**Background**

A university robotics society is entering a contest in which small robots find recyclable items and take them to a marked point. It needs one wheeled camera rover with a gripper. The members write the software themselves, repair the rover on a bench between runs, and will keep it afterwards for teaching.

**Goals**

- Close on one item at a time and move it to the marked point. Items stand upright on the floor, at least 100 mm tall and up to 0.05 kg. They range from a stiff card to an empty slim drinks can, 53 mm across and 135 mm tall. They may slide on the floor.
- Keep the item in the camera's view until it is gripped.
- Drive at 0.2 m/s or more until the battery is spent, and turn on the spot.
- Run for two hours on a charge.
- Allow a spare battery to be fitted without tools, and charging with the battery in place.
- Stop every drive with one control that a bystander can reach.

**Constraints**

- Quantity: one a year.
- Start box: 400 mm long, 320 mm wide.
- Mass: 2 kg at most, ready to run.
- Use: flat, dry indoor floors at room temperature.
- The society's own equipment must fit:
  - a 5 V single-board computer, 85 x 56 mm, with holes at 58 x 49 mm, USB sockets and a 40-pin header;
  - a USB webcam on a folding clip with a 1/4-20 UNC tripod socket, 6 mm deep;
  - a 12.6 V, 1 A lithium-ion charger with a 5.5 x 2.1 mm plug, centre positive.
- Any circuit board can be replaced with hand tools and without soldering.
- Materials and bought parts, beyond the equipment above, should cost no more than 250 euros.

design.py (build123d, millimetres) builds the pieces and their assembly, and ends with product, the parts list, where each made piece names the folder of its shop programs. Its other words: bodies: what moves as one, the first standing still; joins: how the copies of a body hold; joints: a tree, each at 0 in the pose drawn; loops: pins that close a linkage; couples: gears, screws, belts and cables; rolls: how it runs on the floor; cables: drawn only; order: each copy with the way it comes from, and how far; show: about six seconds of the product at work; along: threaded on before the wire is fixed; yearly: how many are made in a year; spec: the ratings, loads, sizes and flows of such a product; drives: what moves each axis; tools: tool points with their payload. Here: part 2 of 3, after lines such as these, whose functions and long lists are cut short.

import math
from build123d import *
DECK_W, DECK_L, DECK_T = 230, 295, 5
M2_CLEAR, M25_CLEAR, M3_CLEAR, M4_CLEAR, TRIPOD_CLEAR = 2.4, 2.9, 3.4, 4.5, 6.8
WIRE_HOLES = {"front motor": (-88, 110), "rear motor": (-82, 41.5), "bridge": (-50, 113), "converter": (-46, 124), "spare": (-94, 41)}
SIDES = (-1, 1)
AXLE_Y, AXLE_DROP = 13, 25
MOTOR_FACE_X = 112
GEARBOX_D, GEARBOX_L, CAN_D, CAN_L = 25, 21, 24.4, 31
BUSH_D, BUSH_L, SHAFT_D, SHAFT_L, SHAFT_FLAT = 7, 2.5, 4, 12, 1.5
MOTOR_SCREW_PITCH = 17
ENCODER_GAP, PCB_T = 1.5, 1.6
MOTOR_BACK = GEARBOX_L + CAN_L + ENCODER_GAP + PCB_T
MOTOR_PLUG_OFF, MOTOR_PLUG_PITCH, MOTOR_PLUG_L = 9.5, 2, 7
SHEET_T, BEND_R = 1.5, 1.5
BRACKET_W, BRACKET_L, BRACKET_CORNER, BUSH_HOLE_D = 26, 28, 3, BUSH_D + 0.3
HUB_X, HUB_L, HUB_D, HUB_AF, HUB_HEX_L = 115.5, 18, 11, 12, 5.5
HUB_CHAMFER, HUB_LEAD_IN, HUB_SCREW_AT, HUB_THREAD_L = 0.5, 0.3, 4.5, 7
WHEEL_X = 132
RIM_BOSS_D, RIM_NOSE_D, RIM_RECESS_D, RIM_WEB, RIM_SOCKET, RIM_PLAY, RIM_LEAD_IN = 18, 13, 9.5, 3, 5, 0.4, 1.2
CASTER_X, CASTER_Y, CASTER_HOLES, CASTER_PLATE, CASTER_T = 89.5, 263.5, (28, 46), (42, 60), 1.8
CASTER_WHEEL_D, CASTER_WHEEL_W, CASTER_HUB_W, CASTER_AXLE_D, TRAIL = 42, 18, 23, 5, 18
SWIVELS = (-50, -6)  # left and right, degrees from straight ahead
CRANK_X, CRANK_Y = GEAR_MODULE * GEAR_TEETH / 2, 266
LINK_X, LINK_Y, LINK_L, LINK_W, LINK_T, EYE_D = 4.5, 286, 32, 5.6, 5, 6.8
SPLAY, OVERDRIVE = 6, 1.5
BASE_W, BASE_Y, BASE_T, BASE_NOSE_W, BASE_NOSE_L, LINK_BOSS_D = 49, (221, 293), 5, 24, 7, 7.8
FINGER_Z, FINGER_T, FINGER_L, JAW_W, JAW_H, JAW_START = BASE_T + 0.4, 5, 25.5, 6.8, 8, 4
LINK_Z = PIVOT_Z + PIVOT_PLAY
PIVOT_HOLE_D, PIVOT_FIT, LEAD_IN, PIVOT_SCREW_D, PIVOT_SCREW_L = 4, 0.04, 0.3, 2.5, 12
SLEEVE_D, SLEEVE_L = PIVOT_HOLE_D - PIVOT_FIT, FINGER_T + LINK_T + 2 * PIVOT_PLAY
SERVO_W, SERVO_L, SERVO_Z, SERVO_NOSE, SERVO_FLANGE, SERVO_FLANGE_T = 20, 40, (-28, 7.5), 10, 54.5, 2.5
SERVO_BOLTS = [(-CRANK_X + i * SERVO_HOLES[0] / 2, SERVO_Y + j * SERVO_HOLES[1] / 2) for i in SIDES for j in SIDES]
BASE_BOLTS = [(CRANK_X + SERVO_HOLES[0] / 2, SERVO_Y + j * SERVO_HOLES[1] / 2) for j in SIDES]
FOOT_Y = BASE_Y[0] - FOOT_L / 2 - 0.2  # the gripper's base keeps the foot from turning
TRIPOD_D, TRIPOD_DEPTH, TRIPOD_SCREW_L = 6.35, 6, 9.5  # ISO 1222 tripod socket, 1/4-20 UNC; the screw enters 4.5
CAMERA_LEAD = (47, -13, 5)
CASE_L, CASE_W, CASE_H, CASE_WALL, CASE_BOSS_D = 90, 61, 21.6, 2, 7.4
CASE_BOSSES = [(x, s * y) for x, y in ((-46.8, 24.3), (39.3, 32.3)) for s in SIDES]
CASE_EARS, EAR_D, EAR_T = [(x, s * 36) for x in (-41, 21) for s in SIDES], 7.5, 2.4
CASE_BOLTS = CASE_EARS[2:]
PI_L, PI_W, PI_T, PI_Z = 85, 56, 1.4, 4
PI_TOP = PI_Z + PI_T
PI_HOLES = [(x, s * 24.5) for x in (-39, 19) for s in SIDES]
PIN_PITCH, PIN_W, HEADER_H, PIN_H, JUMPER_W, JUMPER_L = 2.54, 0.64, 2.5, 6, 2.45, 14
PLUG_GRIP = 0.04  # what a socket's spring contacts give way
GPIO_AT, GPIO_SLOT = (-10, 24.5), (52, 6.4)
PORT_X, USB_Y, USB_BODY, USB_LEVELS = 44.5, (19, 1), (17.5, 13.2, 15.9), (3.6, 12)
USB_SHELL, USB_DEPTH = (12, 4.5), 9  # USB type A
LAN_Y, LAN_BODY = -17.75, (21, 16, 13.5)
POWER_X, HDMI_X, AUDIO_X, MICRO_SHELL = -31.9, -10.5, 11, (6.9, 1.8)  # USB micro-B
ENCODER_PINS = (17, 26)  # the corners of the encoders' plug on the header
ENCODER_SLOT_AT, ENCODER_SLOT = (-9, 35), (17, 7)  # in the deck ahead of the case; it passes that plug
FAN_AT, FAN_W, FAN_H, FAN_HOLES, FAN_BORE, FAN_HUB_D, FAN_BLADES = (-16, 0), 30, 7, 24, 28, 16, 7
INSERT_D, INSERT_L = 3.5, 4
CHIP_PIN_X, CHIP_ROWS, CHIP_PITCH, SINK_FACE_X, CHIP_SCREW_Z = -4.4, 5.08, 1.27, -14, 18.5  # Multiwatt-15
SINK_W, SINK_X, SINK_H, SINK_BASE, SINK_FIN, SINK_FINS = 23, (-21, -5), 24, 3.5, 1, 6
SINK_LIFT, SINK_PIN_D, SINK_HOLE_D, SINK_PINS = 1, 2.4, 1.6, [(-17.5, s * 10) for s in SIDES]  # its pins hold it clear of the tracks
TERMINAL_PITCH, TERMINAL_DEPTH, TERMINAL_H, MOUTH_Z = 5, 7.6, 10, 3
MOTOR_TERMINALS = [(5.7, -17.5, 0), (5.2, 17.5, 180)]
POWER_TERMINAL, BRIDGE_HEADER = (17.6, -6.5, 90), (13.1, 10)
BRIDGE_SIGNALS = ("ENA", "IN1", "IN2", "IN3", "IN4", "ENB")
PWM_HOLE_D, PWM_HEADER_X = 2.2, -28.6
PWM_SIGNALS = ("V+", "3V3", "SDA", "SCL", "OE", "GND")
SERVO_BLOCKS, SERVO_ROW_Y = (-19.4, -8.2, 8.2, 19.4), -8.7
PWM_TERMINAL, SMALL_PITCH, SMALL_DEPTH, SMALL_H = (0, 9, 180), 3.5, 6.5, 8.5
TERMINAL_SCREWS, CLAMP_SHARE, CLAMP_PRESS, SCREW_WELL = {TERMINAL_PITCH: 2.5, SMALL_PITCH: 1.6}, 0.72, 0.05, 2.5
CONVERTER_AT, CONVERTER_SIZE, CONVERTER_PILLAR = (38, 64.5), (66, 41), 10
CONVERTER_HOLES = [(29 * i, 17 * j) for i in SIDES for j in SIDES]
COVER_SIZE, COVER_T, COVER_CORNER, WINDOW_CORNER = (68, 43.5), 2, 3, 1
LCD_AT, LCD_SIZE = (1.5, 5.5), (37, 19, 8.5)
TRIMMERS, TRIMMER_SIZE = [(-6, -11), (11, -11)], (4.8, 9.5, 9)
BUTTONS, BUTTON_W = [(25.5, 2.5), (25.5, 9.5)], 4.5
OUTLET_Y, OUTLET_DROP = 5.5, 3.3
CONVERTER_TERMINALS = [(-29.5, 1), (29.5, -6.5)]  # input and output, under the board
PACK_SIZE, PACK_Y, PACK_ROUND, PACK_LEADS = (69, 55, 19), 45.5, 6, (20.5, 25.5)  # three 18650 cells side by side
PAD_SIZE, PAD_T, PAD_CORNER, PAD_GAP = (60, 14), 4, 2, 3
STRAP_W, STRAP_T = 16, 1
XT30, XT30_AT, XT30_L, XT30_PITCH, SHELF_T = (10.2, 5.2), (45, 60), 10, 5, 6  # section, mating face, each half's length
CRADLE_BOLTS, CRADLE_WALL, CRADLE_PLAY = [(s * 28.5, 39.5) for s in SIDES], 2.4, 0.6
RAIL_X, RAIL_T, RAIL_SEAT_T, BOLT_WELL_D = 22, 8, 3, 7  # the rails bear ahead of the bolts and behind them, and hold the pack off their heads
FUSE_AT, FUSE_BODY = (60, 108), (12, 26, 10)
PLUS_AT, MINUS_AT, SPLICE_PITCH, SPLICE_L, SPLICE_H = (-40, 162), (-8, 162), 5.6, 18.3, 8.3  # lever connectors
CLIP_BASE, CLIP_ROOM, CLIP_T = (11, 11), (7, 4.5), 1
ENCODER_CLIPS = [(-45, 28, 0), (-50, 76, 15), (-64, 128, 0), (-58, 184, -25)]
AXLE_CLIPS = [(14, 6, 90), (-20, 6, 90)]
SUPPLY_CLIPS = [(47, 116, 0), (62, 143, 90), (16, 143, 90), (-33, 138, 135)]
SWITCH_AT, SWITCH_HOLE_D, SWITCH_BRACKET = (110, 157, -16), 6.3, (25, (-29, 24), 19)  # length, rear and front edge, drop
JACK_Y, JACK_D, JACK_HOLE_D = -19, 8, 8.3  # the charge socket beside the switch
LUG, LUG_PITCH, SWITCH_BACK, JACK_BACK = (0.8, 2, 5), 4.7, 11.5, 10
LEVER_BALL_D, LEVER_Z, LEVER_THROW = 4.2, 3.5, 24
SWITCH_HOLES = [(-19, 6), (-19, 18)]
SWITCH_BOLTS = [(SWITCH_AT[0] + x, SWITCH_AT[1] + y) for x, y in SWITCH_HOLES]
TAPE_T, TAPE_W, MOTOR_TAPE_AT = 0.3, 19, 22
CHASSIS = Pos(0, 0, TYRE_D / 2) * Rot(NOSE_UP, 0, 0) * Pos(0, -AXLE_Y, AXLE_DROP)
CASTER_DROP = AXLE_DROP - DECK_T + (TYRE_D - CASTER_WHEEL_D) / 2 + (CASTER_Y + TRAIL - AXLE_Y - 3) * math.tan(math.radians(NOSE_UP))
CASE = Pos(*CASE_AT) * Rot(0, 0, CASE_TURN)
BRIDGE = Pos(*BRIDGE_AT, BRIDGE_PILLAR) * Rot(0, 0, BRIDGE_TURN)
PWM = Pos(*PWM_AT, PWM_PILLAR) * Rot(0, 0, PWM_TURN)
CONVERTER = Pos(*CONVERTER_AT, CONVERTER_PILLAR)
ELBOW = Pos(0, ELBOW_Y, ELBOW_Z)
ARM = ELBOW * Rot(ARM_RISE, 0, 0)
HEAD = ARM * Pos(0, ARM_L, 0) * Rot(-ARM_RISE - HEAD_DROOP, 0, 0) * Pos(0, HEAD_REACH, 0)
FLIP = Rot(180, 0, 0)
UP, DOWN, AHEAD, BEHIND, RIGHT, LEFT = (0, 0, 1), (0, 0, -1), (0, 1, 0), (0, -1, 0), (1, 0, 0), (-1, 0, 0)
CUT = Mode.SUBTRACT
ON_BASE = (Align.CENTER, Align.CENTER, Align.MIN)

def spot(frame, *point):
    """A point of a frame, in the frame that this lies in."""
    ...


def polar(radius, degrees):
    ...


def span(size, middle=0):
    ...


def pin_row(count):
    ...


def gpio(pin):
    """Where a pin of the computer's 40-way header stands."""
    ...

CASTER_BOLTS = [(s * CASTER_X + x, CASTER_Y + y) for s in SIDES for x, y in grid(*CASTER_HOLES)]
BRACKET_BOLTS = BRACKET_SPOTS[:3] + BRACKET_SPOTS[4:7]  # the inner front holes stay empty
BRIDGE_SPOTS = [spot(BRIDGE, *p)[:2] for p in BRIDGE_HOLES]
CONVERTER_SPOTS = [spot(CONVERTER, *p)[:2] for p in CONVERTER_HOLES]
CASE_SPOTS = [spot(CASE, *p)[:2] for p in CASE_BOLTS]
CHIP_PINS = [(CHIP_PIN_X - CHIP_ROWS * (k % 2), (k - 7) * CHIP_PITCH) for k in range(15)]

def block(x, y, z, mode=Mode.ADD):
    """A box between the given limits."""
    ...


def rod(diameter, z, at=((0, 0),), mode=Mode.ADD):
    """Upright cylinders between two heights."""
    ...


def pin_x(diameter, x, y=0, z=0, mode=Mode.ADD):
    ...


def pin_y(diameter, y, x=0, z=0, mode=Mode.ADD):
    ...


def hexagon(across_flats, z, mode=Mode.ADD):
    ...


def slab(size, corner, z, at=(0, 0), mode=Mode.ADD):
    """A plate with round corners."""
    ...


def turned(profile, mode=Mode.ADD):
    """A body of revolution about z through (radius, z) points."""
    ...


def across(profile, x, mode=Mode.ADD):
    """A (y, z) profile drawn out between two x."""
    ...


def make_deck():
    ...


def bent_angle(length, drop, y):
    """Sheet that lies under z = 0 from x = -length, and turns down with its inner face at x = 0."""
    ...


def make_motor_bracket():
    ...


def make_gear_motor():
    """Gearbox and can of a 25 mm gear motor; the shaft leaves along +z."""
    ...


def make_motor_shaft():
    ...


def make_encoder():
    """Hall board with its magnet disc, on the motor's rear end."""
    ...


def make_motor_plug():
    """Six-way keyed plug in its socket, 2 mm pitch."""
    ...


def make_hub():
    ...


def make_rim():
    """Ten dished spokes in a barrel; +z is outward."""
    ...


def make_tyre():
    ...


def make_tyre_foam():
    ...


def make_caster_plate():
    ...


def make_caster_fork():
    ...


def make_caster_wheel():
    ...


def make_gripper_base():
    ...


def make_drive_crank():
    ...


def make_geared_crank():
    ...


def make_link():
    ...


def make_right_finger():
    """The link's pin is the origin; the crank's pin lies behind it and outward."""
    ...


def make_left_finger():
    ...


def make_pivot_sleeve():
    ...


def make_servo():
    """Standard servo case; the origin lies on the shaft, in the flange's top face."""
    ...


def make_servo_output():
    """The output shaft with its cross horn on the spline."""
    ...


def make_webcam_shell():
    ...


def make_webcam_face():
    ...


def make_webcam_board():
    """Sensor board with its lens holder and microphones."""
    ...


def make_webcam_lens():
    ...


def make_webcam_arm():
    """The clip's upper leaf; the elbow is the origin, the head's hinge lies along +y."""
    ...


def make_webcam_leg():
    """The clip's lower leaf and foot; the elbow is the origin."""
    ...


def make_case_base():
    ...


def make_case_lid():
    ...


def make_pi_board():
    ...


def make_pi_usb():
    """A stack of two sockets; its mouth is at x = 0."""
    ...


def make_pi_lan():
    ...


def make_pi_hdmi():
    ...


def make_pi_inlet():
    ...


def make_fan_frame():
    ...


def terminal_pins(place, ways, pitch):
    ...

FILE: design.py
def make_bridge_chip():
    with BuildPart() as chip:
        block((SINK_FACE_X, SINK_FACE_X + 4.6), span(20), (4, 14.7))
        block((SINK_FACE_X, SINK_FACE_X + 1.6), span(20), (4, 21.5))
        pin_x(3.7, (SINK_FACE_X, SINK_FACE_X + 2), z=CHIP_SCREW_Z, mode=CUT)
        for x, y in CHIP_PINS:
            block(span(0.5, x), span(0.7, y), (0, 3))
            block((SINK_FACE_X + 2.5, x), span(0.7, y), (2.5, 3))
            block(span(0.5, SINK_FACE_X + 2.75), span(0.7, y), (2.5, 4))
    return chip.part


def make_heat_sink():
    with BuildPart() as sink:
        block((SINK_FACE_X - SINK_BASE, SINK_FACE_X), span(SINK_W), (SINK_LIFT, SINK_H))
        for k in range(SINK_FINS):
            y = (SINK_W - SINK_FIN) * (k / (SINK_FINS - 1) - 0.5)
            block((SINK_X[0], SINK_X[1] if k in (0, SINK_FINS - 1) else SINK_FACE_X), span(SINK_FIN, y), (SINK_LIFT, SINK_H))
        rod(SINK_PIN_D, (0, 8), SINK_PINS)
        rod(SINK_HOLE_D - 0.2, (-PCB_T - 1, 0), SINK_PINS)
        pin_x(3, (SINK_FACE_X - SINK_BASE, SINK_FACE_X), z=CHIP_SCREW_Z, mode=CUT)
    return sink.part


def make_terminal(ways, pitch, depth, height):
    """A screw terminal's housing; the wires come in from -y."""
    screws = terminal_pins((0, 0, 0), ways, pitch)
    half, opening = depth / 2, pitch * CLAMP_SHARE
    with BuildPart() as terminal:
        across([(-half, 0), (half, 0), (half, height * 0.65), (half - 1, height), (1 - half, height), (-half, height * 0.65)], span(ways * pitch))
        rod(opening - 0.1, (height - SCREW_WELL, height), screws, CUT)
        for x, _ in screws:
            block(span(opening - CLAMP_PRESS, x), span(depth - 2), (0, height - SCREW_WELL), CUT)
            block(span(opening - CLAMP_PRESS, x), (-half, 0), span(opening, MOUTH_Z), CUT)
    return terminal.part


def make_clamp(pitch, depth, height):
    """The brass clamp of one way, drawn shut."""
    with BuildPart() as clamp:
        block(span(pitch * CLAMP_SHARE), span(depth - 2), (0, height - SCREW_WELL))
        rod(TERMINAL_SCREWS[pitch], (MOUTH_Z + PIN_W / 2, height), mode=CUT)
        block(span(PIN_W), span(depth), span(PIN_W, MOUTH_Z), CUT)
    return clamp.part


def make_terminal_screw(pitch, height):
    """Its tip is the origin."""
    length = height - 0.5 - MOUTH_Z - PIN_W / 2
    with BuildPart() as screw:
        rod(TERMINAL_SCREWS[pitch], (0, length))
        rod(pitch * 0.66, (length - 1.3, length))
        block(span(0.5), span(pitch), (length - 0.7, length), CUT)
    return screw.part


def make_header(columns, rows, pins=CUT):
    """A strip at 2.54 mm pitch, with its square pins or with holes for them."""
    with BuildPart() as header:
        Box(columns * PIN_PITCH - 0.2, rows * PIN_PITCH - 0.2, HEADER_H, align=ON_BASE)
        with GridLocations(PIN_PITCH, PIN_PITCH, columns, rows):
            Box(PIN_W, PIN_W, HEADER_H + PIN_H, align=ON_BASE, mode=pins)
    return header.part


def make_header_pin():
    with BuildPart() as pin:
        Box(PIN_W, PIN_W, HEADER_H + PIN_H, align=ON_BASE)
        chamfer(pin.edges().group_by(Axis.Z)[-1], 0.15)
    return pin.part


def make_capacitor():
    with BuildPart() as capacitor:
        block(span(6.6), span(6.6), (0, 1.5))
        rod(6.3, (0, 7.7))
        fillet(capacitor.edges().group_by(Axis.Z)[-1], 0.5)
    return capacitor.part


def make_converter_board():
    with BuildPart() as board:
        slab(CONVERTER_SIZE, 2, (0, PCB_T))
        rod(3.2, (0, PCB_T), CONVERTER_HOLES, CUT)
        rod(15, (-8, 0), [(8, -9)])  # choke
        for k in range(5):
            block(span(1.2, 3.6 * k - 20), (-4, 12), (-8, 0))  # heat sink
        block((-20.6, -5), (-4, 12), (-3, 0))
        rod(8, (-8.5, 0), [(-14, -12), (12, 9)])  # capacitors
        for y in (-4, 8):
            block(span(2, -22.5), span(3, y), (PCB_T, PCB_T + 1))  # lamps
        with Locations((LCD_AT[0], LCD_AT[1] + LCD_SIZE[1] / 2 + 0.8, PCB_T)), GridLocations(1.5, 0, 22, 1):
            Box(0.6, 0.6, LCD_SIZE[2] - 1.5, align=ON_BASE)  # the display's pins
        with Locations((19.5, -9, PCB_T)):
            Box(5, 4, 1.5, align=ON_BASE)  # amplifier
            with GridLocations(1.27, 4, 4, 2):
                Box(0.5, 2, 0.7, align=ON_BASE)
    return board.part


def make_converter_display():
    with BuildPart() as display:
        block(span(LCD_SIZE[0]), span(LCD_SIZE[1]), (0, LCD_SIZE[2]))
        block(span(LCD_SIZE[0] - 3), span(LCD_SIZE[1] - 3), span(1, LCD_SIZE[2]), CUT)
    return display.part


def make_trimmer():
    with BuildPart() as trimmer:
        block(span(TRIMMER_SIZE[0]), span(TRIMMER_SIZE[1]), (0, TRIMMER_SIZE[2]))
        rod(2.2, (0, TRIMMER_SIZE[2] + 1.6), [(-1, -3.2)])
        block(span(0.5, -1), span(2.4, -3.2), span(1.4, TRIMMER_SIZE[2] + 1.6), CUT)
    return trimmer.part


def make_button():
    with BuildPart() as button:
        block(span(6), span(6), (0, 3.6))
        slab((BUTTON_W - 1, BUTTON_W - 0.5), 0.8, (0, CONVERTER_PILLAR + COVER_T + 0.5))
    return button.part


def make_converter_outlet():
    """A socket under the board; its mouth is at x = 0."""
    with BuildPart() as outlet:
        block((-14, 0), span(USB_BODY[1]), span(2 * OUTLET_DROP))
        block((-USB_DEPTH, 0), span(USB_SHELL[0]), span(USB_SHELL[1] - PLUG_GRIP), CUT)
    return outlet.part


COVER_WINDOWS = [(at, (TRIMMER_SIZE[0] + 1, TRIMMER_SIZE[1] + 1)) for at in TRIMMERS] + [(at, (BUTTON_W, BUTTON_W + 0.5)) for at in BUTTONS]


def make_converter_cover():
    with BuildPart() as cover:
        slab(COVER_SIZE, COVER_CORNER, (0, COVER_T))
        rod(M3_CLEAR, (0, COVER_T), CONVERTER_HOLES, CUT)
        for at, size in COVER_WINDOWS:
            slab(size, WINDOW_CORNER, (0, COVER_T), at, CUT)
    return cover.part


# ======== supply: z = 0 is the deck's underside
PACK_REAR, PACK_FRONT = span(PACK_SIZE[1], PACK_Y)
PACK_TOP = -RAIL_T - CRADLE_PLAY
PACK_BOTTOM, PACK_Z = PACK_TOP - PACK_SIZE[2], PACK_TOP - PACK_SIZE[2] / 2
CRADLE_REAR, CRADLE_BOTTOM = PACK_REAR - PAD_GAP - CRADLE_WALL, PACK_BOTTOM - CRADLE_WALL
SHELF_TOP = CRADLE_BOTTOM + SHELF_T


def make_battery():
    with BuildPart() as pack:
        block(span(PACK_SIZE[0]), (PACK_REAR, PACK_FRONT), (PACK_BOTTOM, PACK_TOP))
        fillet(pack.edges().filter_by(Axis.X), PACK_ROUND)
    return pack.part


def make_battery_pad():
    """Foam on the cradle's rear wall; the strap squeezes it by a quarter, and its force stays within the cradle."""
    with BuildPart() as pad:
        slab(PAD_SIZE, PAD_CORNER, (0, PAD_T))
    return pad.part


def make_battery_strap():
    """Round the pack's front and the cradle's floor and rear wall; it laps under the floor."""
    with BuildPart() as strap:
        with BuildSketch(Plane.YZ) as loop:
            Polygon((CRADLE_REAR, CRADLE_BOTTOM), (PACK_FRONT, CRADLE_BOTTOM), (PACK_FRONT, PACK_TOP), (CRADLE_REAR, PACK_TOP), align=None)
            fillet(loop.vertices().sort_by_distance((PACK_FRONT, PACK_TOP, 0))[0], PACK_ROUND)
            inside = loop.face()
            offset(amount=STRAP_T)
            add(inside, mode=CUT)
        extrude(amount=STRAP_W / 2, both=True)
        block(span(STRAP_W), span(36, PACK_Y), (CRADLE_BOTTOM - 2 * STRAP_T, CRADLE_BOTTOM))
    return strap.part


def xt30_body(y, inset=0, mode=Mode.ADD):
    """The connector's section, keyed by two chamfers."""
    x, z, key = XT30[0] / 2 - inset, XT30[1] / 2 - inset, 1.2
    with BuildSketch(Plane.XZ.offset(-y[0])) as section:
        Polygon((-x, -z), (x - key, -z), (x, key - z), (x, z - key), (x - key, z), (-x, z), align=None)
    extrude(section.sketch, y[1] - y[0], dir=(0, 1, 0), mode=mode)


def make_battery_socket():
    with BuildPart() as socket:
        xt30_body((-XT30_L, 0))
        xt30_body((0, 5), 0.7)
    return socket.part


def make_battery_plug():
    with BuildPart() as plug:
        xt30_body((0, XT30_L))
        xt30_body((0, 5), 0.7 + PLUG_GRIP / 2, CUT)
    return plug.part


def make_battery_cradle():
    """A tray that hangs by two rails; the pack slides out forward."""
    width, front, (plug_x, plug_y) = PACK_SIZE[0] + 2 * CRADLE_PLAY, PACK_FRONT - 1, XT30_AT
    with BuildPart() as cradle:
        block(span(width + 2 * CRADLE_WALL), (CRADLE_REAR, front), (CRADLE_BOTTOM, 0))
        fillet(cradle.edges().filter_by(Axis.Z).group_by(Axis.Y)[0], CRADLE_WALL)
        block(span(width), (CRADLE_REAR + CRADLE_WALL, front), (PACK_BOTTOM, -RAIL_T), CUT)
        chamfer(cradle.faces().sort_by(Axis.Y)[-1].inner_wires()[0].edges(), 0.8)
        block(span(2 * RAIL_X), (CRADLE_REAR + CRADLE_WALL, front), (-RAIL_T, 0), CUT)
        block(span(STRAP_W + 1), (CRADLE_REAR, PACK_REAR), (PACK_TOP, 0), CUT)  # the strap's way
        block((width / 2, plug_x + XT30[0] / 2 + CRADLE_WALL), (plug_y - XT30_L, plug_y - 1), (CRADLE_BOTTOM, SHELF_TOP + XT30[1]))
        block(span(XT30[0] + 0.4, plug_x), (plug_y - XT30_L, plug_y), (SHELF_TOP, SHELF_TOP + XT30[1]), CUT)  # seat of the rover's plug
        for x in span(30):
            slab((8, 40), 3, (CRADLE_BOTTOM, PACK_BOTTOM), (x, PACK_Y), CUT)  # vents, and room for a thumb
        rod(BOLT_WELL_D, (CRADLE_BOTTOM, -RAIL_SEAT_T), CRADLE_BOLTS, CUT)
        rod(M3_CLEAR, (-RAIL_SEAT_T, 0), CRADLE_BOLTS, CUT)
    return cradle.part


def make_fuse_holder():
    """In-line holder with moulded-in leads; the blade fuse lies under the cap."""
    with BuildPart() as holder:
        slab(FUSE_BODY[:2], 2, (-FUSE_BODY[2], 0))
        slab((9, 16), 2, (-FUSE_BODY[2] - 7, -FUSE_BODY[2]))
    return holder.part


def make_splice(ways):
    """Lever connector; the wires go in at y = 0."""
    with BuildPart() as splice:
        block(span(ways * SPLICE_PITCH + 2), (0, SPLICE_L), (1 - SPLICE_H, 0))
        with Locations((0, 7, -SPLICE_H)), GridLocations(SPLICE_PITCH, 0, ways, 1):
            Box(SPLICE_PITCH - 1.4, 13, 1, align=ON_BASE)  # levers
        for x, _ in terminal_pins((0, 0, 0), ways, SPLICE_PITCH):
            pin_y(3.6, (0, 2), x, -SPLICE_H / 2, CUT)
    return splice.part


def make_cable_clip():
    """A sprung hook on an adhesive base; the wires run along y."""
    half, depth = CLIP_ROOM[0] / 2, CLIP_T + CLIP_ROOM[1]
    with BuildPart() as clip:
        block(span(CLIP_ROOM[0] + 2 * CLIP_T), span(5), (-depth - CLIP_T, 0))
        block((-half, half), span(5), (-depth, 0), CUT)
        block((half, half + CLIP_T), span(5), (-CLIP_T - 0.5, 0), CUT)
        slab(CLIP_BASE, 1, (-CLIP_T, 0))
    return clip.part


def lugs(count, back):
    """Solder lugs in a row behind a body."""
    with Locations((0, 0, -back - LUG[2])), GridLocations(LUG_PITCH, 0, count, 1):
        Box(*LUG, align=ON_BASE)


def make_lug_sleeve():
    """Heat-shrink over a lug and its wire; the lug's tip is the origin."""
    with BuildPart() as sleeve:
        rod(3.2, (-2, LUG[2] - 0.5))
        Box(*LUG, align=ON_BASE, mode=CUT)
        rod(2.4, (-2, 0), mode=CUT)
    return sleeve.part


def make_charge_socket():
    """For a 5.5 x 2.1 barrel plug, centre plus; the panel's face is z = 0."""
    with BuildPart() as socket:
        rod(JACK_D, (-JACK_BACK, 0))
        rod(10, (0, 2))
        rod(5.7, (1 - JACK_BACK, 2), mode=CUT)
        rod(2, (1 - JACK_BACK, 0.5))
        lugs(2, JACK_BACK)
    return socket.part


def make_switch_bracket():
    length, edges, drop = SWITCH_BRACKET
    with BuildPart() as bracket:
        bent_angle(length, drop, edges)
        fillet(bracket.edges().filter_by(Axis.Z).group_by(Axis.X)[0] + bracket.edges().filter_by(Axis.X).group_by(Axis.Z)[0], BRACKET_CORNER)
        rod(M3_CLEAR, (-SHEET_T, 0), SWITCH_HOLES, CUT)
        for diameter, y in ((SWITCH_HOLE_D, 0), (JACK_HOLE_D, JACK_Y)):
            pin_x(diameter, (0, SHEET_T), y, SWITCH_AT[2] + DECK_T, CUT)
    return bracket.part


def make_switch():
    """Changeover toggle switch; the panel's face is z = 0, the lever above it."""
    with BuildPart() as switch:
        block(span(13), span(8), (-SWITCH_BACK, -SHEET_T))
        lugs(3, SWITCH_BACK)
        rod(6, (-SHEET_T, 5))
        rod(LEVER_BALL_D + 0.04, (1, 5), mode=CUT)
    return switch.part


def make_switch_lever():
    """Its ball is the origin."""
    with BuildPart() as lever:
        turned([(0, 0), (1.3, 0), (1.65, 10), (1, 11.2), (0, 11.2)])
        Sphere(LEVER_BALL_D / 2)
    return lever.part


# ======== plugs: each goes in toward -x or -z
def make_jumper(ways=1, columns=1):
    with BuildPart() as jumper:
        Box(JUMPER_W + (columns - 1) * PIN_PITCH, JUMPER_W + (ways - 1) * PIN_PITCH, JUMPER_L, align=ON_BASE)
        with GridLocations(PIN_PITCH, PIN_PITCH, columns, ways):
            Box(PIN_W - PLUG_GRIP, PIN_W, PIN_H + 1, align=ON_BASE, mode=CUT)
    return jumper.part


def make_pin_plug():
    with BuildPart() as plug:
        block((0, JUMPER_L), span(JUMPER_W), span(JUMPER_W))
        block((-5, 0), span(PIN_W), span(PIN_W))
    return plug.part


def make_usb_plug(shell, inside, bare, grip, tail, shoulder=0):
    """shell: its section; inside and bare: how much of it goes in and stays out; grip: length, width, height; tail: the strain relief's length."""
    with BuildPart() as plug:
        block((bare, bare + grip[0]), span(grip[1]), span(grip[2]))
        fillet(plug.edges().filter_by(Axis.X), 1)
        if shoulder:
            with Locations(*[(bare + grip[0], y, -grip[2] / 2) for y in span(grip[1])]):
                Cylinder(shoulder, grip[2], align=ON_BASE, mode=CUT)
        block((-inside, bare), span(shell[0]), span(shell[1]))
        if tail:
            pin_x(4.2, (bare, bare + grip[0] + tail))
            for k in range(3):
                pin_x(6 - 0.5 * k, span(1.8, bare + grip[0] + 0.9 + 3 * k))
    return plug.part


CAMERA_PLUG = (USB_SHELL, USB_DEPTH, 3, (28, 15, 7), 10, 3.5)
FEED_PLUG = (USB_SHELL, USB_DEPTH, 3, (16.5, 14, 7), 10)
MICRO_PLUG = (MICRO_SHELL, 4, 2, (19, 11, 6.5), 10)
DONGLE = (USB_SHELL, USB_DEPTH, 3, (6.5, 14, 7), 0)


# ======== tape
def tape_face(path, x):
    """A strip's section at x, one thickness above a (y, z) path."""
    with BuildSketch(Plane.YZ.offset(x), mode=Mode.PRIVATE) as section:
        steps = [(Vector(b) - Vector(a)).normalized() for a, b in zip(path, path[1:])]
        normals = [Vector(-s.Y, s.X) for s in steps]
        mitres = [(a + b) / (1 + a.dot(b)) for a, b in zip(normals[:1] + normals, normals + normals[-1:])]
        Polygon(*path, *[tuple(Vector(p) + m * TAPE_T)[:2] for p, m in zip(path, mitres)][::-1], align=None)
    return section.sketch


def make_tape(path, width=TAPE_W):
    with BuildPart() as tape:
        extrude(tape_face(path, -width / 2), width, dir=(1, 0, 0))
    return tape.part


CASE_TAPE = [(-59, 0), (-46, 0), (-CASE_W / 2 - 1, CASE_H - 1), (-CASE_W / 2, CASE_H), (CASE_W / 2, CASE_H), (CASE_W / 2, 8)]
END_TAPE = [(-63, 0), (-51, 0), (-CASE_L / 2 - 1, CASE_H - 1), (-CASE_L / 2, CASE_H), (-32.5, CASE_H)]
BASE_TAPE = [(21, BASE_T), (BASE_W / 2, BASE_T), (BASE_W / 2 + 1, 0), (35, 0)]
HANK_TAPE = [(-19.5, 0), (-16, 0), (-13, 9), (-9, 16), (-3, 19), (4, 19), (10, 16), (14, 9), (17, 0), (33, 0)]
WRAP_ROWS = [(40, 110, 17, 15, 12), (52, 111, 18, 18, 19), (66, 111, 19, 17, 18), (80, 110, 20, 19, 17), (97, 110, 21, 17, 16)]  # x, middle, half width, height, front tail


def make_cable_wrap():
    """The turns of tape over the supply lead's slack."""
    sections = []
    for x, y, half, height, tail in WRAP_ROWS:
        arch = [(y + half * a, height * b) for a, b in ((-1, 0), (-0.92, 0.55), (-0.65, 0.9), (-0.2, 1), (0.3, 0.98), (0.7, 0.85), (0.92, 0.5), (1, 0))]
        sections.append(tape_face([(y - half - 4, 0), *arch, (y + half + tail, 0)], x))
    with BuildPart() as wrap:
        loft(sections, ruled=True)
        block((58, 73), (140, 160), (-1, 1), CUT)  # the strips part at their ends
        block(span(1, 77), (114, 160), (-1, 25), CUT)
    return wrap.part


def make_clear_tape():
    with BuildPart() as tape:
        with BuildSketch():
            Polygon((19, 4), (42, 6), (62, 11), (73, 17), (80, 32), (16, 20), align=None)
        extrude(amount=0.1)
    return tape.part


# ======== standard parts
CAP_HEADS = {2: (3.8, 1.5), 2.5: (4.5, 2), 3: (5.5, 2.5), 4: (7, 3)}  # head, key
PAN_HEADS = {2: (4, 1.6), 2.5: (5, 2.1), 3: (5.6, 2.4), 4: (8, 3.1), TRIPOD_D: (12, 3.6)}  # across, high
NUTS = {2.5: (5, 2), 3: (5.5, 2.4), 4: (7, 3.2), 6: (8, 1.6), JACK_D: (11, 2)}  # across flats, high
LOCK_NUTS = {3: 4, 4: 5}  # high, with the nylon ring
WASHER_T = 0.8


def make_cap_screw(d, length):
    head, key = CAP_HEADS[d]
    with BuildPart() as screw:
        rod(head, (0, d))
        chamfer(screw.edges().group_by(Axis.Z)[-1], d / 10)
        rod(d, (-length, 0))
        hexagon(key, (d * 0.45, d), CUT)
    return screw.part


def make_pivot_screw():
    """ISO 14583 with a T8 socket: its head is wider than the eye, and low enough to pass under the webcam."""
    head, height = PAN_HEADS[PIVOT_SCREW_D]
    with BuildPart() as screw:
        rod(head, (0, height))
        fillet(screw.edges().group_by(Axis.Z)[-1], 0.6)
        rod(PIVOT_SCREW_D, (-PIVOT_SCREW_L, 0))
        rod(1.8, (1, height), mode=CUT)
        rod(0.6, (1, height), [polar(0.9, 60 * k) for k in range(6)], CUT)
    return screw.part


def make_pan_screw(d, length):
    head, height = PAN_HEADS[d]
    with BuildPart() as screw:
        rod(head, (0, height))
        fillet(screw.edges().group_by(Axis.Z)[-1], height * 0.55)
        rod(d, (-length, 0))
        block(span(d), span(d / 4), (height * 0.4, height), CUT)
        block(span(d / 4), span(d), (height * 0.4, height), CUT)
    return screw.part


def make_set_screw():
    with BuildPart() as screw:
        rod(3, (-4, 0))
        hexagon(1.5, (-1.5, 0), CUT)
    return screw.part


def make_nut(d):
    across_flats, height = NUTS[d]
    with BuildPart() as nut:
        hexagon(across_flats, (0, height))
        rod(d, (0, height), mode=CUT)
    return nut.part


def make_lock_nut(d):
    across_flats, height = NUTS[d]
    with BuildPart() as nut:
        hexagon(across_flats, (0, height))
        rod(across_flats - 0.2, (0, LOCK_NUTS[d]))
        fillet(nut.edges().group_by(Axis.Z)[-1], 0.5)
        rod(d, (0, LOCK_NUTS[d]), mode=CUT)
    return nut.part


def make_ring(outside, bore, z):
    with BuildPart() as ring:
        rod(outside, z)
        rod(bore, z, mode=CUT)
    return ring.part


def make_pillar(d, across_flats, length, stud=0):
    """Hexagon spacer, tapped through, or with a stud at its foot."""
    with BuildPart() as pillar:
        hexagon(across_flats, (0, length))
        rod(d, (3 if stud else 0, length), mode=CUT)
        if stud:
            rod(d, (-stud, 0))
    return pillar.part


# ======== places
def axle(side, x):
    """A frame on the drive axle: z outward, x rearward."""
    return Location(Plane((side * x, AXLE_Y, -AXLE_DROP), (0, -1, 0), (side, 0, 0)))


def swivel(side):
    return Pos(side * CASTER_X, CASTER_Y, -DECK_T) * Rot(0, 0, SWIVELS[side > 0])


def caster_axle(side):
    return swivel(side) * Pos(0, TRAIL, -CASTER_DROP) * Rot(0, 90, 0)


def crank(side):
    return Pos(side * CRANK_X, CRANK_Y, LINK_Z) * Rot(0, 0, -side * SPLAY)


def link(side):
    return Pos(side * LINK_X, LINK_Y, LINK_Z) * Rot(0, 0, -side * SPLAY)


def eye(frame, along=LINK_L):
    return spot(frame, 0, along)[:2]


def on_board(frame, x, y, turn=0):
    return frame * Pos(x, y, PCB_T) * Rot(0, 0, turn)


def mouth(terminal, way, pitch, depth):
    """A frame at one of a terminal's mouths, x outward; way counts from its middle."""
    return terminal * Pos(way * pitch, -depth / 2, MOUTH_Z) * Rot(0, 0, -90)


def ways_of(terminal, ways, pitch):
    return [terminal * Pos(x, y) for x, y in terminal_pins((0, 0, 0), ways, pitch)]


def at(spots, z, turn=Location()):
    return [Pos(x, y, z) * turn for x, y in spots]


def within(frame, places):
    return [frame * place for place in places]


def copies(piece, places):
    return [CHASSIS * place * piece for place in places]


PIVOTS = [eye(link(-1), 0), eye(link(1), 0), eye(crank(1), 0), eye(crank(-1)), eye(link(-1)), eye(crank(1)), eye(link(1))]
SERVO = Pos(-CRANK_X, CRANK_Y)
FAN = CASE * Pos(*FAN_AT, CASE_H)
UNDER = Pos(0, 0, -DECK_T)
FUSE, PLUS, MINUS = (UNDER * Pos(*p) for p in (FUSE_AT, PLUS_AT, MINUS_AT))
SWITCH = Location(Plane((SWITCH_AT[0] + SHEET_T, *SWITCH_AT[1:]), (0, 1, 0), (1, 0, 0)))
LEVER = SWITCH * Pos(0, 0, LEVER_Z) * Rot(0, -LEVER_THROW / 2, 0)  # switched on
JACK = SWITCH * Pos(JACK_Y, 0)
LUGS = [frame * Pos(x, 0, -back - LUG[2]) for frame, count, back in ((SWITCH, 3, SWITCH_BACK), (JACK, 2, JACK_BACK)) for x, _ in terminal_pins((0, 0, 0), count, LUG_PITCH)]
BATTERY_PLUG = UNDER * Pos(*XT30_AT, SHELF_TOP + XT30[1] / 2) * Rot(0, 0, 180)
CLIPS = ENCODER_CLIPS + AXLE_CLIPS + SUPPLY_CLIPS
ENCODER_PLUG = CASE * Pos(sum(gpio(pin)[0] for pin in ENCODER_PINS) / 2, GPIO_AT[1], PI_TOP + HEADER_H)
BRIDGE_OUTS = [on_board(BRIDGE, *p) for p in MOTOR_TERMINALS]
BRIDGE_IN, PWM_IN = on_board(BRIDGE, *POWER_TERMINAL), on_board(PWM, *PWM_TERMINAL)
CONVERTER_IN = CONVERTER * Pos(*CONVERTER_TERMINALS[0]) * FLIP * Rot(0, 0, -90)
CONVERTER_OUT = CONVERTER * Pos(*CONVERTER_TERMINALS[1]) * FLIP * Rot(0, 0, 90)
OUTLET = CONVERTER * Pos(CONVERTER_SIZE[0] / 2, OUTLET_Y, -OUTLET_DROP)
INLET = CASE * Pos(POWER_X, -PI_W / 2 - 1, PI_TOP + 1.4) * Rot(0, 0, -90)
USB_PORTS = [CASE * Pos(PORT_X, USB_Y[1], PI_TOP + z) for z in USB_LEVELS]
GPIO_USED = {"3V3": 1, "SDA": 3, "SCL": 5, "GND": 9, "fan +": 4, "fan -": 6, "IN1": 11, "IN2": 13, "IN3": 15, "IN4": 16, "ENA": 32, "ENB": 35}
PI_JUMPERS = {name: CASE * Pos(*gpio(pin), PI_TOP + HEADER_H) for name, pin in GPIO_USED.items()}
BRIDGE_JUMPERS = {name: on_board(BRIDGE, *BRIDGE_HEADER) * Pos(0, y, HEADER_H) for name, y in zip(BRIDGE_SIGNALS, pin_row(6))}
PWM_JUMPERS = {name: on_board(PWM, PWM_HEADER_X, y) * Pos(0, 0, HEADER_H) for name, y in zip(PWM_SIGNALS, pin_row(6)) if name in GPIO_USED}
SERVO_PLUG = on_board(PWM, SERVO_BLOCKS[0] + pin_row(4)[0], SERVO_ROW_Y) * Pos(0, 0, HEADER_H)
JUMPERS = [*PI_JUMPERS.values(), *BRIDGE_JUMPERS.values(), *PWM_JUMPERS.values()]
PIN_PLUGS = [mouth(t, way, SMALL_PITCH, SMALL_DEPTH) for t in (PWM_IN, CONVERTER_OUT) for way in (-0.5, 0.5)]
BRIDGE_WAYS = [p for t, n in zip([*BRIDGE_OUTS, BRIDGE_IN], (2, 2, 3)) for p in ways_of(t, n, TERMINAL_PITCH)]
SMALL_WAYS = [p for t in (PWM_IN, CONVERTER_IN, CONVERTER_OUT) for p in ways_of(t, 2, SMALL_PITCH)]
SCREW_TIP = Pos(0, 0, MOUTH_Z + PIN_W / 2)
SIGNAL_HEADER, PWM_HEADER = on_board(BRIDGE, *BRIDGE_HEADER), on_board(PWM, PWM_HEADER_X, 0)
SERVO_HEADERS = [on_board(PWM, x, SERVO_ROW_Y) for x in SERVO_BLOCKS[:2]]
UNDER_PLATE, UNDER_SHEET = -DECK_T - CASTER_T, -DECK_T - SHEET_T


# ======== wiring
def place(*point):
    """A point of the deck's frame, as the rover stands on the floor."""
    return [round(c, 3) for c in spot(CHASSIS, *point)]


def way(*direction):
    return [round(b - a, 5) for a, b in zip(spot(CHASSIS, 0, 0, 0), spot(CHASSIS, *direction))]


def heading(frame, *direction):
    return tuple(b - a for a, b in zip(spot(frame, 0, 0, 0), spot(frame, *direction)))


def end(frame, point, direction):
    """Where a lead leaves a part, and which way."""
    return spot(frame, *point), heading(frame, *direction)


def lead(d, colour, start, via, finish, first_body="frame"):
    """A cable from one end to the other through points, or through (point, direction) pairs."""
    stations = [start, *[p if len(p) == 2 else (p, None) for p in via], (finish[0], tuple(-c for c in finish[1]))]
    through = []
    for k, (point, direction) in enumerate(stations):
        if direction is None:
            before, here, after = (Vector(stations[k + i][0]) for i in (-1, 0, 1))
            direction = (here - before).normalized() * (after - here).length + (after - here).normalized() * (here - before).length
        through.append([first_body if k == 0 else "frame", place(*point), way(*Vector(direction).normalized())])
    return {"d": d, "finish": colour + " plastic", "through": through}


def top(jumper, y=0):
    return end(jumper, (0, y, JUMPER_L), (0, 0, 1))


def tail(frame, plug):
    return end(frame, (plug[2] + plug[3][0] + plug[4], 0, 0), (1, 0, 0))


def clamp(terminal, way_from_middle, pitch=TERMINAL_PITCH, depth=TERMINAL_DEPTH):
    return end(mouth(terminal, way_from_middle, pitch, depth), (-1, 0, 0), (1, 0, 0))


def motor_pin(side, k):
    return end(axle(side, MOTOR_FACE_X), (MOTOR_PLUG_OFF, (k - 2.5) * MOTOR_PLUG_PITCH * -side, -MOTOR_BACK - MOTOR_PLUG_L), (0, 0, -1))


def hole(name, dx, dy, sense):
    """Straight through one of the deck's wire holes, up (1) or down (-1)."""
    x, y = WIRE_HOLES[name]
    return (x + dx, y + dy, -DECK_T / 2), (0, 0, sense)


def through_clips(clips, sense, across, deep):
    """A wire's way through clips, along their headings (1) or against them (-1), at its place in the bundle."""
    return [end(UNDER * Pos(x, y) * Rot(0, 0, turn), (across, 0, -CLIP_T - deep), (0, sense, 0)) for x, y, turn in clips]

def encoder_lead(side, k, colour, pin):
    """From the motor's plug, in a loop behind the deck's edge, along the clips and up through the slot to the plug on the computer's header."""
    across, deep, x = 1.3 * (k - 2.5), 2.2 - 0.7 * side, gpio(pin)[0]
    z, far = -22 - 1.2 * k, 1.6 * (pin % 2 - 0.5) + 0.6 * side * (pin == ENCODER_PINS[0])
    if side > 0:
        loop = [(39, -4 - k, z), (28, -2 - k, z + 7), *through_clips(AXLE_CLIPS, 1, across, deep), (-38 + across, 9 + across, -8)]
    else:
        loop = [(-41, -1, z), (-32, -1, z + 1), ((-27, 3.5, z + 5), (0, 1, 1)), (-35, 8.5, -13 - k / 2), (-43.5 + across, 15, -10)]
    slot_y = ENCODER_SLOT_AT[1] + far
    plug_y, top_z = gpio(pin)[1], PI_TOP + HEADER_H + JUMPER_L
    rise = [spot(CASE, x - 8, slot_y - 3, -12 - far), end(CASE, (x, slot_y, -DECK_T), UP), end(CASE, (x, slot_y, top_z), UP),
            end(CASE, (x, (slot_y + plug_y) / 2, top_z + (slot_y - plug_y) / 2), BEHIND)]
    return lead(1, colour, motor_pin(side, k), [*loop, *through_clips(ENCODER_CLIPS, 1, across, deep), *rise], end(CASE, (x, plug_y, top_z), UP))


def splice(frame, way_from_middle):
    return end(frame, (way_from_middle * SPLICE_PITCH, 2, -SPLICE_H / 2), (0, -1, 0))


PACK_MINUS, PACK_PLUS = (end(BATTERY_PLUG, (x, XT30_L, 0), (0, 1, 0)) for x in span(XT30_PITCH)[::-1])
FUSE_IN, FUSE_OUT = (end(FUSE, (0, s * FUSE_BODY[1] / 2, -FUSE_BODY[2] / 2), (0, s, 0)) for s in SIDES)
SWITCH_CHARGE, SWITCH_IN, SWITCH_RUN, JACK_PLUS, JACK_MINUS = (end(lug, (0, 0, 0), (0, 0, -1)) for lug in LUGS)
PIN_ENDS = [end(p, (JUMPER_L, 0, 0), (1, 0, 0)) for p in PIN_PLUGS]
FAN_LEADS = [end(FAN, (-FAN_W / 2, y, FAN_H - 1), (-1, 0.3, 0)) for y in (7, 8.2)]
ENCODER_WIRES = [(1, "black"), (2, "yellow"), (3, "green"), (4, "blue")]

# Rails: 11.1 V, 4 A at most, from the pack through the 5 A fuse and the main switch, which is the stop and cuts every drive.
#   Two lever connectors share it out to the bridge (2 x 1.3 A stall) and the converter, each by a pair of 0.75 mm2 wires.
#   Switched off, the fuse leads to the charge socket instead: 12.6 V, 1 A from a plug-in charger, three hours.
#   The board inside the pack balances the cells, and cuts off at 4.25 and 2.8 V a cell, at 8 A, and by its thermistor.
#   5.1 V, 3 A from the converter: by USB to the computer with webcam, dongle and fan (1.2 A), by jumpers to the PWM board (servo, 1 A stall).
#   3.3 V, 50 mA from the computer's header: the PWM chip and both encoders. All share the pack's minus.
# Wheel motors: bridge outputs, red and white; the bridge takes IN1 to IN4, ENA and ENB from the header.
# Encoders: one ten-way plug on header pins 17 to 26. Servo: PWM channel 0, set over I2C. Fan: header pins 4 and 6. Webcam: USB.
CABLES = [
    *[lead(1.8, colour, end(UNDER, (x, PACK_FRONT, PACK_Z), (0, 1, 0)), [((x, 82, PACK_Z - DECK_T), AHEAD), ((34, 82 + reach, -24.5), RIGHT), end(BATTERY_PLUG, (pole, -22, 0), AHEAD)],
           end(BATTERY_PLUG, (pole, -XT30_L, 0), (0, -1, 0)))
      for x, reach, pole, colour in zip(PACK_LEADS, (13.5, 8.5), span(XT30_PITCH), ("red", "black"))],  # the pack's own leads
    lead(1.8, "red", PACK_PLUS, [((56, 41.5, -25.5), RIGHT), ((64.5, 50, -24), AHEAD), (61, 76, -13)], FUSE_IN),
    lead(1.8, "red", FUSE_OUT, [(65, 135, -14), (77, 153, -16)], SWITCH_IN),
    lead(1.8, "red", SWITCH_CHARGE, [((87, 144, -16), BEHIND)], JACK_PLUS),
    lead(1.8, "red", SWITCH_RUN, [(80, 158, -12), *through_clips(SUPPLY_CLIPS[1:3], 1, 2.2, 2.2), (-10, 147, -14), (-28, 151, -13)], splice(PLUS, 1)),
    lead(1.8, "black", JACK_MINUS, [(82, 141, -12), *through_clips(SUPPLY_CLIPS[1:3], 1, 0, 2.2), (5, 151, -8)], splice(MINUS, 2)),
    lead(1.8, "black", PACK_MINUS, [((55, 37.5, -25), RIGHT), ((66, 49, -18), (0, 1, 0.4)), (56, 66, -11), (48, 92, -9), *through_clips(SUPPLY_CLIPS[:1], 1, 0, 2.2), (38, 137, -9),
                                    *through_clips(SUPPLY_CLIPS[2:3], 1, -2.2, 2.2), (1, 147, -10)], splice(MINUS, 1)),
    lead(1.8, "red", splice(PLUS, -1), [(-51, 142, -11), (-54, 122, -13), hole("bridge", -1.5, -1, 1), (-45, 114, 9), (-33, 115, 13), (-22, 104, 16), (-21, 90, 18), (-29, 75, 21), (-44, 64, 24)], clamp(BRIDGE_IN, -1)),
    lead(1.8, "black", splice(MINUS, -1), [(-19, 150, -8), *through_clips(SUPPLY_CLIPS[3:], 1, -1.2, 2.2), (-41, 124, -15), hole("bridge", 1.8, 0, 1), (-44, 108, 8), (-39, 96, 13), (-42, 80, 19), (-52, 70, 23.5)], clamp(BRIDGE_IN, 0)),
    lead(1.8, "red", splice(PLUS, 0), [(-44, 147, -10), (-47, 133, -12), hole("converter", -1.5, 1, 1), (-41, 127, 7), (-24, 123, 8), (-15, 108, 5), (-13, 86, 4), (-9, 69, 5)], clamp(CONVERTER_IN, 0.5, SMALL_PITCH, SMALL_DEPTH)),
    lead(1.8, "black", splice(MINUS, -2), [(-23, 151, -8), *through_clips(SUPPLY_CLIPS[3:], 1, 1.2, 2.2), (-40, 128, -10), hole("converter", 1.8, -1, 1), (-38, 123, 6.5), (-24, 119, 4), (-18, 108, 2), (-25, 96, 2), (-38, 84, 2), (-38, 72, 2), (-22, 68, 3)],
         clamp(CONVERTER_IN, -0.5, SMALL_PITCH, SMALL_DEPTH)),
    lead(1.4, "white", clamp(BRIDGE_OUTS[1], -0.5), [(-82, 112, 24), (-88, 125, 20), ((-91, 130, 12), (0, 0, -1)), ((-89, 120, 5), (0.2, -1, 0)), hole("front motor", 1, 0, -1), (-87, 98, -17), (-86, 80, -25), (-66, 50, -22), (-45, 25, -20), (-40, 10, -19)], motor_pin(-1, 5)),
    lead(1.4, "red", clamp(BRIDGE_OUTS[1], 0.5), [(-84, 114, 25), (-80, 131, 19), (-84, 132, 9), (-88, 118, 6), hole("front motor", -1.5, 0, -1), (-89, 100, -21), (-88, 81, -32), (-64, 50, -29), (-44, 25, -29), (-40, 10, -30)], motor_pin(-1, 0)),
    lead(1.4, "white", clamp(BRIDGE_OUTS[0], 0.5), [(-78, 45, 21), (-79, 40, 10), hole("rear motor", 1.2, -1, -1), (-74, 36, -11), (-55, 20, -9), (-40, 8, -10), *through_clips(AXLE_CLIPS[::-1], -1, 1, 3.4), (36, 5, -16)], motor_pin(1, 5)),
    lead(1.4, "red", clamp(BRIDGE_OUTS[0], -0.5), [(-83, 45, 21), (-83.5, 41, 10), hole("rear motor", -1.2, 0.5, -1), (-77, 35, -11), (-57, 18, -9), (-41, 6, -10), *through_clips(AXLE_CLIPS[::-1], -1, -1, 3.4), (29, 5, -15), (38, 4, -28)], motor_pin(1, 0)),
    *[encoder_lead(-1, k, colour, pin) for (k, colour), pin in zip(ENCODER_WIRES, (20, 18, 19, 17))],
    *[encoder_lead(1, k, colour, pin) for (k, colour), pin in zip(ENCODER_WIRES, (25, 22, 21, 17))],
    lead(1.3, "red", PIN_ENDS[3], [(103, 61, 7), (122, 71, 6), (131, 94, 4), (133, 131, 1), (137, 165, 2), (132, 183, 8)], PIN_ENDS[1]),
    lead(1.3, "grey", PIN_ENDS[2], [(98, 61, 5), (106, 72, 4), (107, 88, 15), (104, 110, 23), (104, 135, 6), (122, 146, 4), (133, 162, 5), (129, 179, 9)], PIN_ENDS[0]),
    lead(1.3, "red", top(PI_JUMPERS["3V3"]), [(-49, 197, 36), (-30, 199, 52), (5, 199, 70), (32, 203, 79), (54, 206, 70), (78, 211, 43)], top(PWM_JUMPERS["3V3"])),
    lead(1.3, "yellow", top(PI_JUMPERS["SDA"]), [(-46, 199, 37), (-25, 203, 56), (2, 207, 73), (22, 210, 76), (48, 211, 66), (81, 213, 41)], top(PWM_JUMPERS["SDA"])),
    lead(1.3, "dark green", top(PI_JUMPERS["SCL"]), [(-44, 198, 35), (-22, 203, 51), (19, 198, 68), (51, 200, 70), (82, 209, 46)], top(PWM_JUMPERS["SCL"])),
    lead(1.3, "grey", top(PI_JUMPERS["GND"]), [(-39, 196, 36), (-22, 198, 54), (6, 205, 72), (30, 212, 73), (60, 209, 57), (90, 214, 38)], top(PWM_JUMPERS["GND"])),
    lead(1.3, "red", top(PI_JUMPERS["IN1"]), [(-42, 194, 45), (-44, 183, 72), (-44, 155, 89), (-45, 128, 83), (-58, 104, 61), (-71, 85, 46)], top(BRIDGE_JUMPERS["IN1"])),
    lead(1.3, "orange", top(PI_JUMPERS["IN2"]), [(-44, 199, 45), (-46, 188, 70), (-43, 156, 85), (-43, 128, 80), (-56, 106, 60), (-71, 88, 46)], top(BRIDGE_JUMPERS["IN2"])),
    lead(1.3, "yellow", top(PI_JUMPERS["IN3"]), [(-45, 198, 41), (-50, 190, 66), (-42, 158, 81), (-41, 129, 78), (-55, 108, 58), (-71, 91, 46)], top(BRIDGE_JUMPERS["IN3"])),
    lead(1.3, "black", top(PI_JUMPERS["IN4"]), [(-38, 194, 45), (-45, 183, 74), (-48, 157, 88), (-53, 130, 73), (-65, 110, 56), (-73, 93, 46)], top(BRIDGE_JUMPERS["IN4"])),
    lead(1.3, "grey", top(PI_JUMPERS["ENA"]), [(-19, 191, 38), (-33, 184, 57), (-47, 174, 73), (-57, 155, 78), (-59, 127, 69), (-64, 100, 58), (-72, 82, 47)], top(BRIDGE_JUMPERS["ENA"])),
    lead(1.3, "dark green", top(PI_JUMPERS["ENB"]), [(-14, 191, 36), (-25, 190, 54), (-41, 180, 72), (-48, 153, 78), (-52, 124, 68), (-68, 101, 52)], top(BRIDGE_JUMPERS["ENB"])),
    lead(0.9, "red", FAN_LEADS[0], [(-63, 185, 26), (-71, 195, 25), (-68, 204, 28), (-57, 201, 32)], top(PI_JUMPERS["fan +"])),
    lead(0.9, "black", FAN_LEADS[1], [(-62, 186, 28), (-68, 196, 30), (-64, 205, 33), (-53, 202, 33)], top(PI_JUMPERS["fan -"])),
    *[lead(1.2, colour, top(SERVO_PLUG, k * PIN_PITCH),
           [(74, 203 + 1.2 * k, 39), (52, 204 + 1.2 * k, 51), (27, 204 + 1.2 * k, 54), (-2, 204 + 1.2 * k, 46), (-30, 214, 30 + 1.2 * k), (-46, 240, 18 + 1.2 * k),
            (-49, 273, 9 + 1.2 * k), (-38 - k, 299 + k, 1), (-22 - 1.2 * k, 301, -15)], end(SERVO, (-1.2 * k, SERVO_NOSE + 3, SERVO_Z[0] + 3.2), (0, 1, 0)))
      for k, colour in ((-1, "brown"), (0, "red"), (1, "orange"))],
    lead(3, "black", tail(OUTLET, FEED_PLUG),
         [(113, 67, 14), (116, 58, 31), (98, 50, 43), (71, 54, 41), (51, 68, 36), (38, 87, 27), (24, 101, 11), (30, 116, 4), (50, 119, 2), (95, 122, 2), (113, 125, 3),
          (123, 113, 3), (112, 102, 3), (90, 104, 2), (40, 104, 2), (15, 107, 3), ((1, 108, 3), (-1, 0, 0)), ((-9, 98, 3), (0, -1, 0)), ((1, 88, 3), (1, 0, 0)), (16, 91, 3), (42, 100, 6), (92, 97, 6),
          ((108, 95, 7), (1, 0, 0.1)), ((118, 105, 10), (0, 1, 0.15)), ((108, 115, 12), (-1, 0, 0)), (88, 115, 10), (42, 110, 9), (18, 100, 9), (-3, 91, 9), (-28, 82, 7), (-46, 86, 7), (-57, 98, 7)], tail(INLET, MICRO_PLUG)),
    lead(3, "black", end(HEAD, CAMERA_LEAD, (1, 0, 0)),
         [(62, 280, 54), (78, 281, 70), (93, 291, 70), (92, 304, 54), (80, 304, 34), (66, 288, 19), (59, 262, 14), (60, 236, 12), (71, 214, 6), (73, 196, 4), (62, 185, 4), (50, 195, 4),
          (50, 212, 3), (52, 236, 3), (54, 264, 3), (53, 284, 5), (55, 300, 5), (67, 308, 5), (78, 298, 7), (70, 277, 8), (62, 256, 7), (60, 232, 7), (62, 208, 13), (53, 193, 11), (40, 199, 6),
          (39, 216, 4), (45, 240, 6), (48, 262, 4), (49, 279, 1.6), ((49, 292, 1.6), (0, 1, 0)), ((38.5, 303, 1.6), (-1, 0, 0)), ((28, 292, 1.6), (0, -1, 0)), (28, 279, 1.6),
          (28, 262, 2.5), (29, 240, 8), (33, 218, 11), (44, 198, 15), (54, 184, 14), ((66, 179.5, 12), (1, -0.1, -0.1)), ((76, 169.5, 10), (0, -1, -0.1)), ((66, 160, 9), (-1, 0.05, 0))], tail(USB_PORTS[0], CAMERA_PLUG), "camera head"),
]

if __name__ == "__main__":
    assembly = Compound(children=[
        CHASSIS * make_deck(),  # Deck-1
        *copies(make_motor_bracket(), [Pos(s * MOTOR_FACE_X, AXLE_Y, -DECK_T) * Rot(0, 0, 90 - 90 * s) for s in SIDES]),  # Motor bracket
        *copies(make_gear_motor(), [axle(s, MOTOR_FACE_X) for s in SIDES]),  # Gear motor
        *copies(make_motor_shaft(), [axle(s, MOTOR_FACE_X) for s in SIDES]),  # Motor shaft
        *copies(make_encoder(), [axle(s, MOTOR_FACE_X) for s in SIDES]),  # Encoder
        *copies(make_motor_plug(), [axle(s, MOTOR_FACE_X) for s in SIDES]),  # Motor plug
        *copies(make_pan_screw(3, 6), [axle(s, MOTOR_FACE_X + SHEET_T) * Pos(x, 0) for s in SIDES for x in span(MOTOR_SCREW_PITCH)]),  # Motor screw
        *copies(make_hub(), [axle(s, HUB_X) for s in SIDES]),  # Hub
        *copies(make_set_screw(), [axle(s, HUB_X + HUB_SCREW_AT) * Pos(SHAFT_FLAT + 4, 0) * Rot(0, 90, 0) for s in SIDES]),  # Set screw
        *copies(make_rim(), [axle(s, WHEEL_X) for s in SIDES]),  # Rim
        *copies(make_tyre_foam(), [axle(s, WHEEL_X) for s in SIDES]),  # Tyre foam
        *copies(make_tyre(), [axle(s, WHEEL_X) for s in SIDES]),  # Tyre
        *copies(make_pan_screw(4, 8), [axle(s, HUB_X + HUB_L + RIM_WEB) for s in SIDES]),  # Wheel screw
        *copies(make_ring(CAN_D + 2 * TAPE_T, CAN_D, (-MOTOR_TAPE_AT - TAPE_W, -MOTOR_TAPE_AT)), [axle(s, MOTOR_FACE_X) for s in SIDES]),  # Motor tape
        *copies(make_caster_plate(), at([(s * CASTER_X, CASTER_Y) for s in SIDES], -DECK_T)),  # Caster plate
        *copies(make_caster_fork(), [swivel(s) for s in SIDES]),  # Caster fork
        *copies(make_caster_wheel(), [caster_axle(s) for s in SIDES]),  # Caster wheel
        *copies(make_ring(9, 4.3, (0, WASHER_T)), at(CASTER_BOLTS, 0)),  # Washer
        *copies(make_cap_screw(4, 14), at(CASTER_BOLTS, WASHER_T)),  # Caster screw
        *copies(make_cap_screw(4, 12), at(BRACKET_BOLTS, 0)),  # Deck screw
        *copies(make_lock_nut(4), at(CASTER_BOLTS, UNDER_PLATE, FLIP) + at(BRACKET_BOLTS, UNDER_SHEET, FLIP * Rot(0, 0, 30))),  # Deck nut
        CHASSIS * make_gripper_base(),  # Gripper base-1
        CHASSIS * SERVO * make_servo(),  # Servo-1
        CHASSIS * SERVO * Rot(0, 0, SPLAY) * make_servo_output(),  # Servo output-1
        CHASSIS * crank(-1) * make_drive_crank(),  # Drive crank-1
        CHASSIS * crank(1) * make_geared_crank(),  # Geared crank-1
        CHASSIS * crank(-1) * Pos(0, 0, LINK_T) * make_cap_screw(3, 8),  # Horn screw-1
        *copies(make_link(), [link(s) for s in SIDES]),  # Link
        CHASSIS * Pos(*eye(link(-1)), FINGER_Z) * make_left_finger(),  # Left finger-1
        CHASSIS * Pos(*eye(link(1)), FINGER_Z) * make_right_finger(),  # Right finger-1
        *copies(make_pivot_sleeve(), at(PIVOTS, FINGER_Z)),  # Pivot sleeve
        *copies(make_pivot_screw(), at(PIVOTS, FINGER_Z + SLEEVE_L)),  # Pivot screw
        *copies(make_pan_screw(3, 12), at(SERVO_BOLTS, BASE_T) + within(CASE, at(CASE_BOLTS, EAR_T)) + at(SWITCH_BOLTS, 0)),  # Short bolt
        *copies(make_pan_screw(3, 16), at(BASE_BOLTS, BASE_T) + at(CRADLE_BOLTS, -DECK_T - RAIL_SEAT_T, FLIP)),  # Long bolt
        *copies(make_pan_screw(3, 10), at(BRIDGE_SPOTS[:3] + CONVERTER_SPOTS, -DECK_T, FLIP)),  # Pillar screw
        *copies(make_lock_nut(3), at(SERVO_BOLTS, -SERVO_FLANGE_T, FLIP) + at(CASE_SPOTS + BASE_BOLTS, -DECK_T, FLIP) + at(CRADLE_BOLTS, 0) + at(SWITCH_BOLTS, UNDER_SHEET, FLIP)),  # Nut
        CHASSIS * ELBOW * make_webcam_leg(),  # Webcam leg-1
        CHASSIS * ARM * make_webcam_arm(),  # Webcam arm-1
        CHASSIS * HEAD * make_webcam_shell(),  # Webcam shell-1
        CHASSIS * HEAD * make_webcam_face(),  # Webcam face-1
        CHASSIS * HEAD * make_webcam_board(),  # Webcam board-1
        CHASSIS * HEAD * Rot(-90, 0, 0) * make_webcam_lens(),  # Webcam lens-1
        CHASSIS * Pos(0, FOOT_Y, -DECK_T) * FLIP * make_pan_screw(TRIPOD_D, TRIPOD_SCREW_L),  # Tripod screw-1
        CHASSIS * CASE * make_case_base(),  # Case base-1
        CHASSIS * CASE * make_case_lid(),  # Case lid-1
        *copies(make_ring(INSERT_D, 2.5, (-INSERT_L, 0)), within(CASE, at(PI_HOLES, PI_Z) + at(CASE_BOSSES, PI_TOP))),  # Insert
        *copies(make_pan_screw(2.5, 5), within(CASE, at(PI_HOLES, PI_TOP))),  # Computer screw
        *copies(make_cap_screw(2.5, 20), within(CASE, at(CASE_BOSSES, CASE_H))),  # Lid screw
        CHASSIS * CASE * make_pi_board(),  # Computer board-1
        *copies(make_pi_usb(), within(CASE, at([(PORT_X, y) for y in USB_Y], PI_TOP))),  # Computer USB
        CHASSIS * CASE * Pos(PORT_X, LAN_Y, PI_TOP) * make_pi_lan(),  # Computer LAN-1
        CHASSIS * CASE * Pos(HDMI_X, -PI_W / 2, PI_TOP) * make_pi_hdmi(),  # Computer HDMI-1
        CHASSIS * CASE * Pos(POWER_X, -PI_W / 2, PI_TOP) * make_pi_inlet(),  # Computer inlet-1
        CHASSIS * CASE * Pos(*GPIO_AT, PI_TOP) * make_header(20, 2, Mode.ADD),  # Computer header-1
        CHASSIS * FAN * make_fan_frame(),  # Fan frame-1
